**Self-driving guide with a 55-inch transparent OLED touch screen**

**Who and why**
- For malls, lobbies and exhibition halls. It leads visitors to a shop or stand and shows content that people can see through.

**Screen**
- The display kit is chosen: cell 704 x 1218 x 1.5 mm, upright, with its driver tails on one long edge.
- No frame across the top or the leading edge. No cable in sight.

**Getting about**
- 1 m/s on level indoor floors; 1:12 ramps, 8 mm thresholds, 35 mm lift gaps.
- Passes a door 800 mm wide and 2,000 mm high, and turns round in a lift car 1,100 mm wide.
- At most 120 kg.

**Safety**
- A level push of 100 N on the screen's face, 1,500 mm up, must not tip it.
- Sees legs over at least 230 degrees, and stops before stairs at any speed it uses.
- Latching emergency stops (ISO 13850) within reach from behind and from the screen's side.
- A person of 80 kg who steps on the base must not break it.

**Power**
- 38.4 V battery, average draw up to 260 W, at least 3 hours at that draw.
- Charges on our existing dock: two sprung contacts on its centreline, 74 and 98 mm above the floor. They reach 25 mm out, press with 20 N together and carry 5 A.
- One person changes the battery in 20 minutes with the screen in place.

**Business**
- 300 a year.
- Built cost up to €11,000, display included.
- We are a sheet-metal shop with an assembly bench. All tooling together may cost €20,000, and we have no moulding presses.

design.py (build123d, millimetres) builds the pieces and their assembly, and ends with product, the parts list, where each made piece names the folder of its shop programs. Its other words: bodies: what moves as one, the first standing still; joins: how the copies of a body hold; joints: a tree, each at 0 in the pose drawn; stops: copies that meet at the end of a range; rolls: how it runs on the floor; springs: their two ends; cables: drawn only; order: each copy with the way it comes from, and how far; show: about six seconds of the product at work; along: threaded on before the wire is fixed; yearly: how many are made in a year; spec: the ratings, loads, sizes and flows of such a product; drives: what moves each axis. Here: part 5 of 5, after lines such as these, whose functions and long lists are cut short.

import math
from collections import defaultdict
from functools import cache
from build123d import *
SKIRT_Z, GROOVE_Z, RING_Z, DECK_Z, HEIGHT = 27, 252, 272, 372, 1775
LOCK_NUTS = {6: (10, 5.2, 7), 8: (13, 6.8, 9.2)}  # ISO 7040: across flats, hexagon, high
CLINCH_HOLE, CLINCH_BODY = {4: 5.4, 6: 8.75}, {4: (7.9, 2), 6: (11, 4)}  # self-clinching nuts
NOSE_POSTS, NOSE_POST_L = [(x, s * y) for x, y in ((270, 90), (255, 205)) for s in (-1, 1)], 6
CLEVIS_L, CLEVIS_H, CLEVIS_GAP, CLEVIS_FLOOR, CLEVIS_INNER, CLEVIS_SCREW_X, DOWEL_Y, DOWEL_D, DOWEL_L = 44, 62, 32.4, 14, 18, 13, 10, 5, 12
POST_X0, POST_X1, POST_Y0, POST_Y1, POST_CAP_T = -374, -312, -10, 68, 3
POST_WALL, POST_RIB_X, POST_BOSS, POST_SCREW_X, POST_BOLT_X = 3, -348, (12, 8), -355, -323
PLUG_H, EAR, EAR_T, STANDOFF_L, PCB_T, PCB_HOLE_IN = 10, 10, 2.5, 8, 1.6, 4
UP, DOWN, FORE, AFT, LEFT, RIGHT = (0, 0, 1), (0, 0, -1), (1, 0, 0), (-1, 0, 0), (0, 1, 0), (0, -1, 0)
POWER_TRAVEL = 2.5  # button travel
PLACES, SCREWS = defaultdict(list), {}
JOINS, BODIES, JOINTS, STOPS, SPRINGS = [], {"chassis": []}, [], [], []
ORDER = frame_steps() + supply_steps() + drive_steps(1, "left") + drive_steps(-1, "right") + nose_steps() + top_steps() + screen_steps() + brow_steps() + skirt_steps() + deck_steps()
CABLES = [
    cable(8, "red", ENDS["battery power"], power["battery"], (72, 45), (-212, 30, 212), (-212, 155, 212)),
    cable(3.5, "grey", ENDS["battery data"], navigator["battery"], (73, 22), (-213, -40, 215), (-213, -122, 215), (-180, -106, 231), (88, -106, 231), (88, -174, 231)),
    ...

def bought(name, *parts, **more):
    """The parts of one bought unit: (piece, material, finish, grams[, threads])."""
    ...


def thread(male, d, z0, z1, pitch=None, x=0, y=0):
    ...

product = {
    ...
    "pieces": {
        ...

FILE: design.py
        **bought("spring lock washer M4, DIN 127 B, 4.1 x 7.6 x 0.9", ("Spring washer M4", "zinc steel", "zinc steel", 0.186)),
        **bought("large or penny washer M6, 30 x 1.5, zinc steel", ("Washer M6", "mild steel", "zinc steel", 7.94)),
        **bought("large or penny washer ISO7093 M3, 9 x 0.8, zinc steel", ("Washer M3", "mild steel", "zinc steel", 0.35)),
        **bought("brass board pillar M3 x 8 with a 6 mm stud", ("Standoff M3x8", "brass", "brass", 1.78, thread(True, 3, 0, -6), thread(False, 3, STANDOFF_L, STANDOFF_L - 6))),
        **bought("brass board pillar M3 x 6 with a 6 mm stud", ("Standoff M3x6", "brass", "brass", 1.4, thread(True, 3, 0, -6), thread(False, 3, NOSE_POST_L, NOSE_POST_L - 4))),
        **bought("P-clip 7 mm, band 12 wide, rubber-lined steel, M5", ("Cable clip", "zinc steel", "zinc steel", 4.7), ("Cable clip liner", "rubber", "black rubber", 0.8)),
        **bought("pot magnet 16 x 5, ferrite, countersunk for M3, 14 N", ("Deck magnet", "ferrite in a steel pot", "zinc steel", 5)),
        **{f"Clinch nut M{size}": {"bought": f"CLINCH M{size}"} for size in CLINCH_HOLE}, **{f"Lock nut M{size}": {"bought": f"ISO7040 M{size}"} for size in LOCK_NUTS},
        "Washer M8": {"bought": "ISO7089 M8"}, "Washer M4": {"bought": "ISO7089 M4"}, "Dowel": {"bought": f"ISO2338 {DOWEL_D}x{DOWEL_L}"},
        **{piece: {"bought": code, **({"finish": "zinc steel"} if code.endswith("7380 M3x6") else {})} for piece, code in SCREWS.items()},
    },
    "bodies": BODIES,
    "joins": JOINS,
    "joints": JOINTS,
    "stops": STOPS,
    "springs": SPRINGS,
    # Direct drive: 73 N rated and 218 N peak at each tyre, 1 m/s. The two brakes hold 145 N, against 90 N on a 1:12 ramp; pushed harder they slip
    # Grip: the tyres carry 400 N, and 0.7 of their forward pull on top. An 8 mm threshold takes up to 240 N from rest (estimate), for which a friction of 0.45 is enough
    # Speed limits of the navigation computer, and the stopping distances on the brakes, with 0.1 s of delay
    #   1 m/s    forward, only while both floor scanners see bare, level floor for 700 mm ahead of the front castors: it stops in 475
    #   0.3 m/s  forward, where they get no echo from the floor: it stops in 65 mm, and the front cliff sensors lead the castors by 121
    #   0.2 m/s  forward down a ramp, which the inertial unit tells: it stops in 67 mm even at 117 kg
    #   0.1 m/s  in reverse, and at the rim when it turns or creeps beside something: it stops in 14 mm, and the rear cliff sensors lead the castors by 56 or more
    #            A safety edge acts in 0.03 s, and then uses 7 mm of its stroke of 8
    #   0.05 m/s the same down a ramp, where a safety edge uses 4 mm
    "drives": [{"joint": f"{name} wheel", "by": [f"Motor stator-{k}", f"Motor magnets-{k}"], "rated": 6, "peak": 18, "speed": 700, "brake": True} for k, name in ((1, "left"), (2, "right"))],
    "rolls": {"along": list(FORE), "wheels": [[name, next(c for c in copies if c.startswith(("Tyre", "Castor wheel")))] for name, copies in BODIES.items() if name.endswith(("wheel", "castor"))]},
    # Supply rails
    #   38.4 V  battery (25 Ah, 30 A), through F1 30 A and the main relay K1 of the power board. The power button (F6 1 A) feeds the meter and K1's coil, and precharges the rail through R4 while K1 pulls in
    #           - F3 20 A, behind the drive relay K2 and the precharge branch (K3, F7 250 mA time-lag, R5): servo driver, 10.4 A rated, and the brakes, 0.5 A      - F2 10 A: converter, 6.4 A      - F4 2 A time-lag: 12 V regulator
    #           - charged at 43.2 V, 5 A from the dock's contact bars or the charge socket, each through its diode, and F5 7.5 A
    #   24 V    converter, 12.5 A: timing board and OLED panel, 7.5 A, by a cable of their own; display controller, 1.8 A with its 12 V outlet, which feeds the content computer, 2.7 A
    #   12 V    power board's regulator, 3 A: navigation computer and lidar 1.5 A, LED strips 0.5 A, fan 0.15 A, coils of K2 and K3 0.3 A, the power button's lamp
    #   5 V     navigation computer (depth camera, inertial unit, cliff sensors, floor scanners, dock receiver) and USB of the content computer (touch, camera bar, two sockets), 0.5 A each
    # Drivers and inputs
    #   left and right hub motor, their Hall sensors, encoders and brakes: the servo driver's two channels (15 A, 30 A peak) and brake outputs, each by a 7 mm cable (3 x 2.5 mm2, 2 brake and 8 signal cores) through the hollow axle
    #   servo driver: CAN from the navigation computer, 4 mm cable. The brakes close by their springs whenever it is stopped or without supply; a push mode on the screen opens them
    #   flank and rear stop button: yellow leads to the skirt's socket and J4. Their first NC contacts lie in series with the coils of K2 and K3, which cut the drives; their second ones open the driver's stop input, by J6
    #   the driver's stop input lies across K2's coil, and K3's coil shares their return: whatever drops K2 takes all supply from the driver and closes the brakes at once
    #   restart: the navigation computer's second relay output closes K3 for 1 s at most. Once the drives' rail is up, its first closes K2, and K3 opens. It reads the stop loop and that rail on J5; if the rail does not rise, or stays up after a stop, it does not start
    #   charging: J5 gives the dock's voltage, and the battery's RS485 lead its charge and current. The charger's plug ties the socket's third pin to minus, which holds K2 open
    #   lidar: Ethernet and 12 V; depth camera and inertial unit: USB; four cliff sensors and two floor scanners: RS485, a 3 mm lead each; safety edges: an input each; dock receiver: serial, by J4 and J5; all on the navigation computer, which drops K2 at a touch or a drop
    #   fan: J11; LED strips: J10, from strip to strip; loudspeakers: the content computer's amplifier; source boards: a flat cable and a supply lead each from the timing board, up the post
    "cables": CABLES,
    "order": ORDER,
    "show": [{"move": {"power button": POWER_TRAVEL}, "seconds": 0.4}, {"light": True, "move": {"power button": 0}, "seconds": 0.5},
             {"move": {"roll": 900}, "seconds": 2.6},
             {"move": {name: 180 for name in BODIES if name.endswith("swivel")}, "seconds": 0.6}, {"move": {"roll": 750}, "seconds": 2.4}],
    "spec": {"size": [None, 572, HEIGHT], "grams": 108500, "volts": 38.4, "watts": 260,
             "loads": [{"on": "Post body-1", "newtons": 100, "way": list(LEFT), "at": [POST_SCREW_X, POST_Y0, 1500]}]},
}
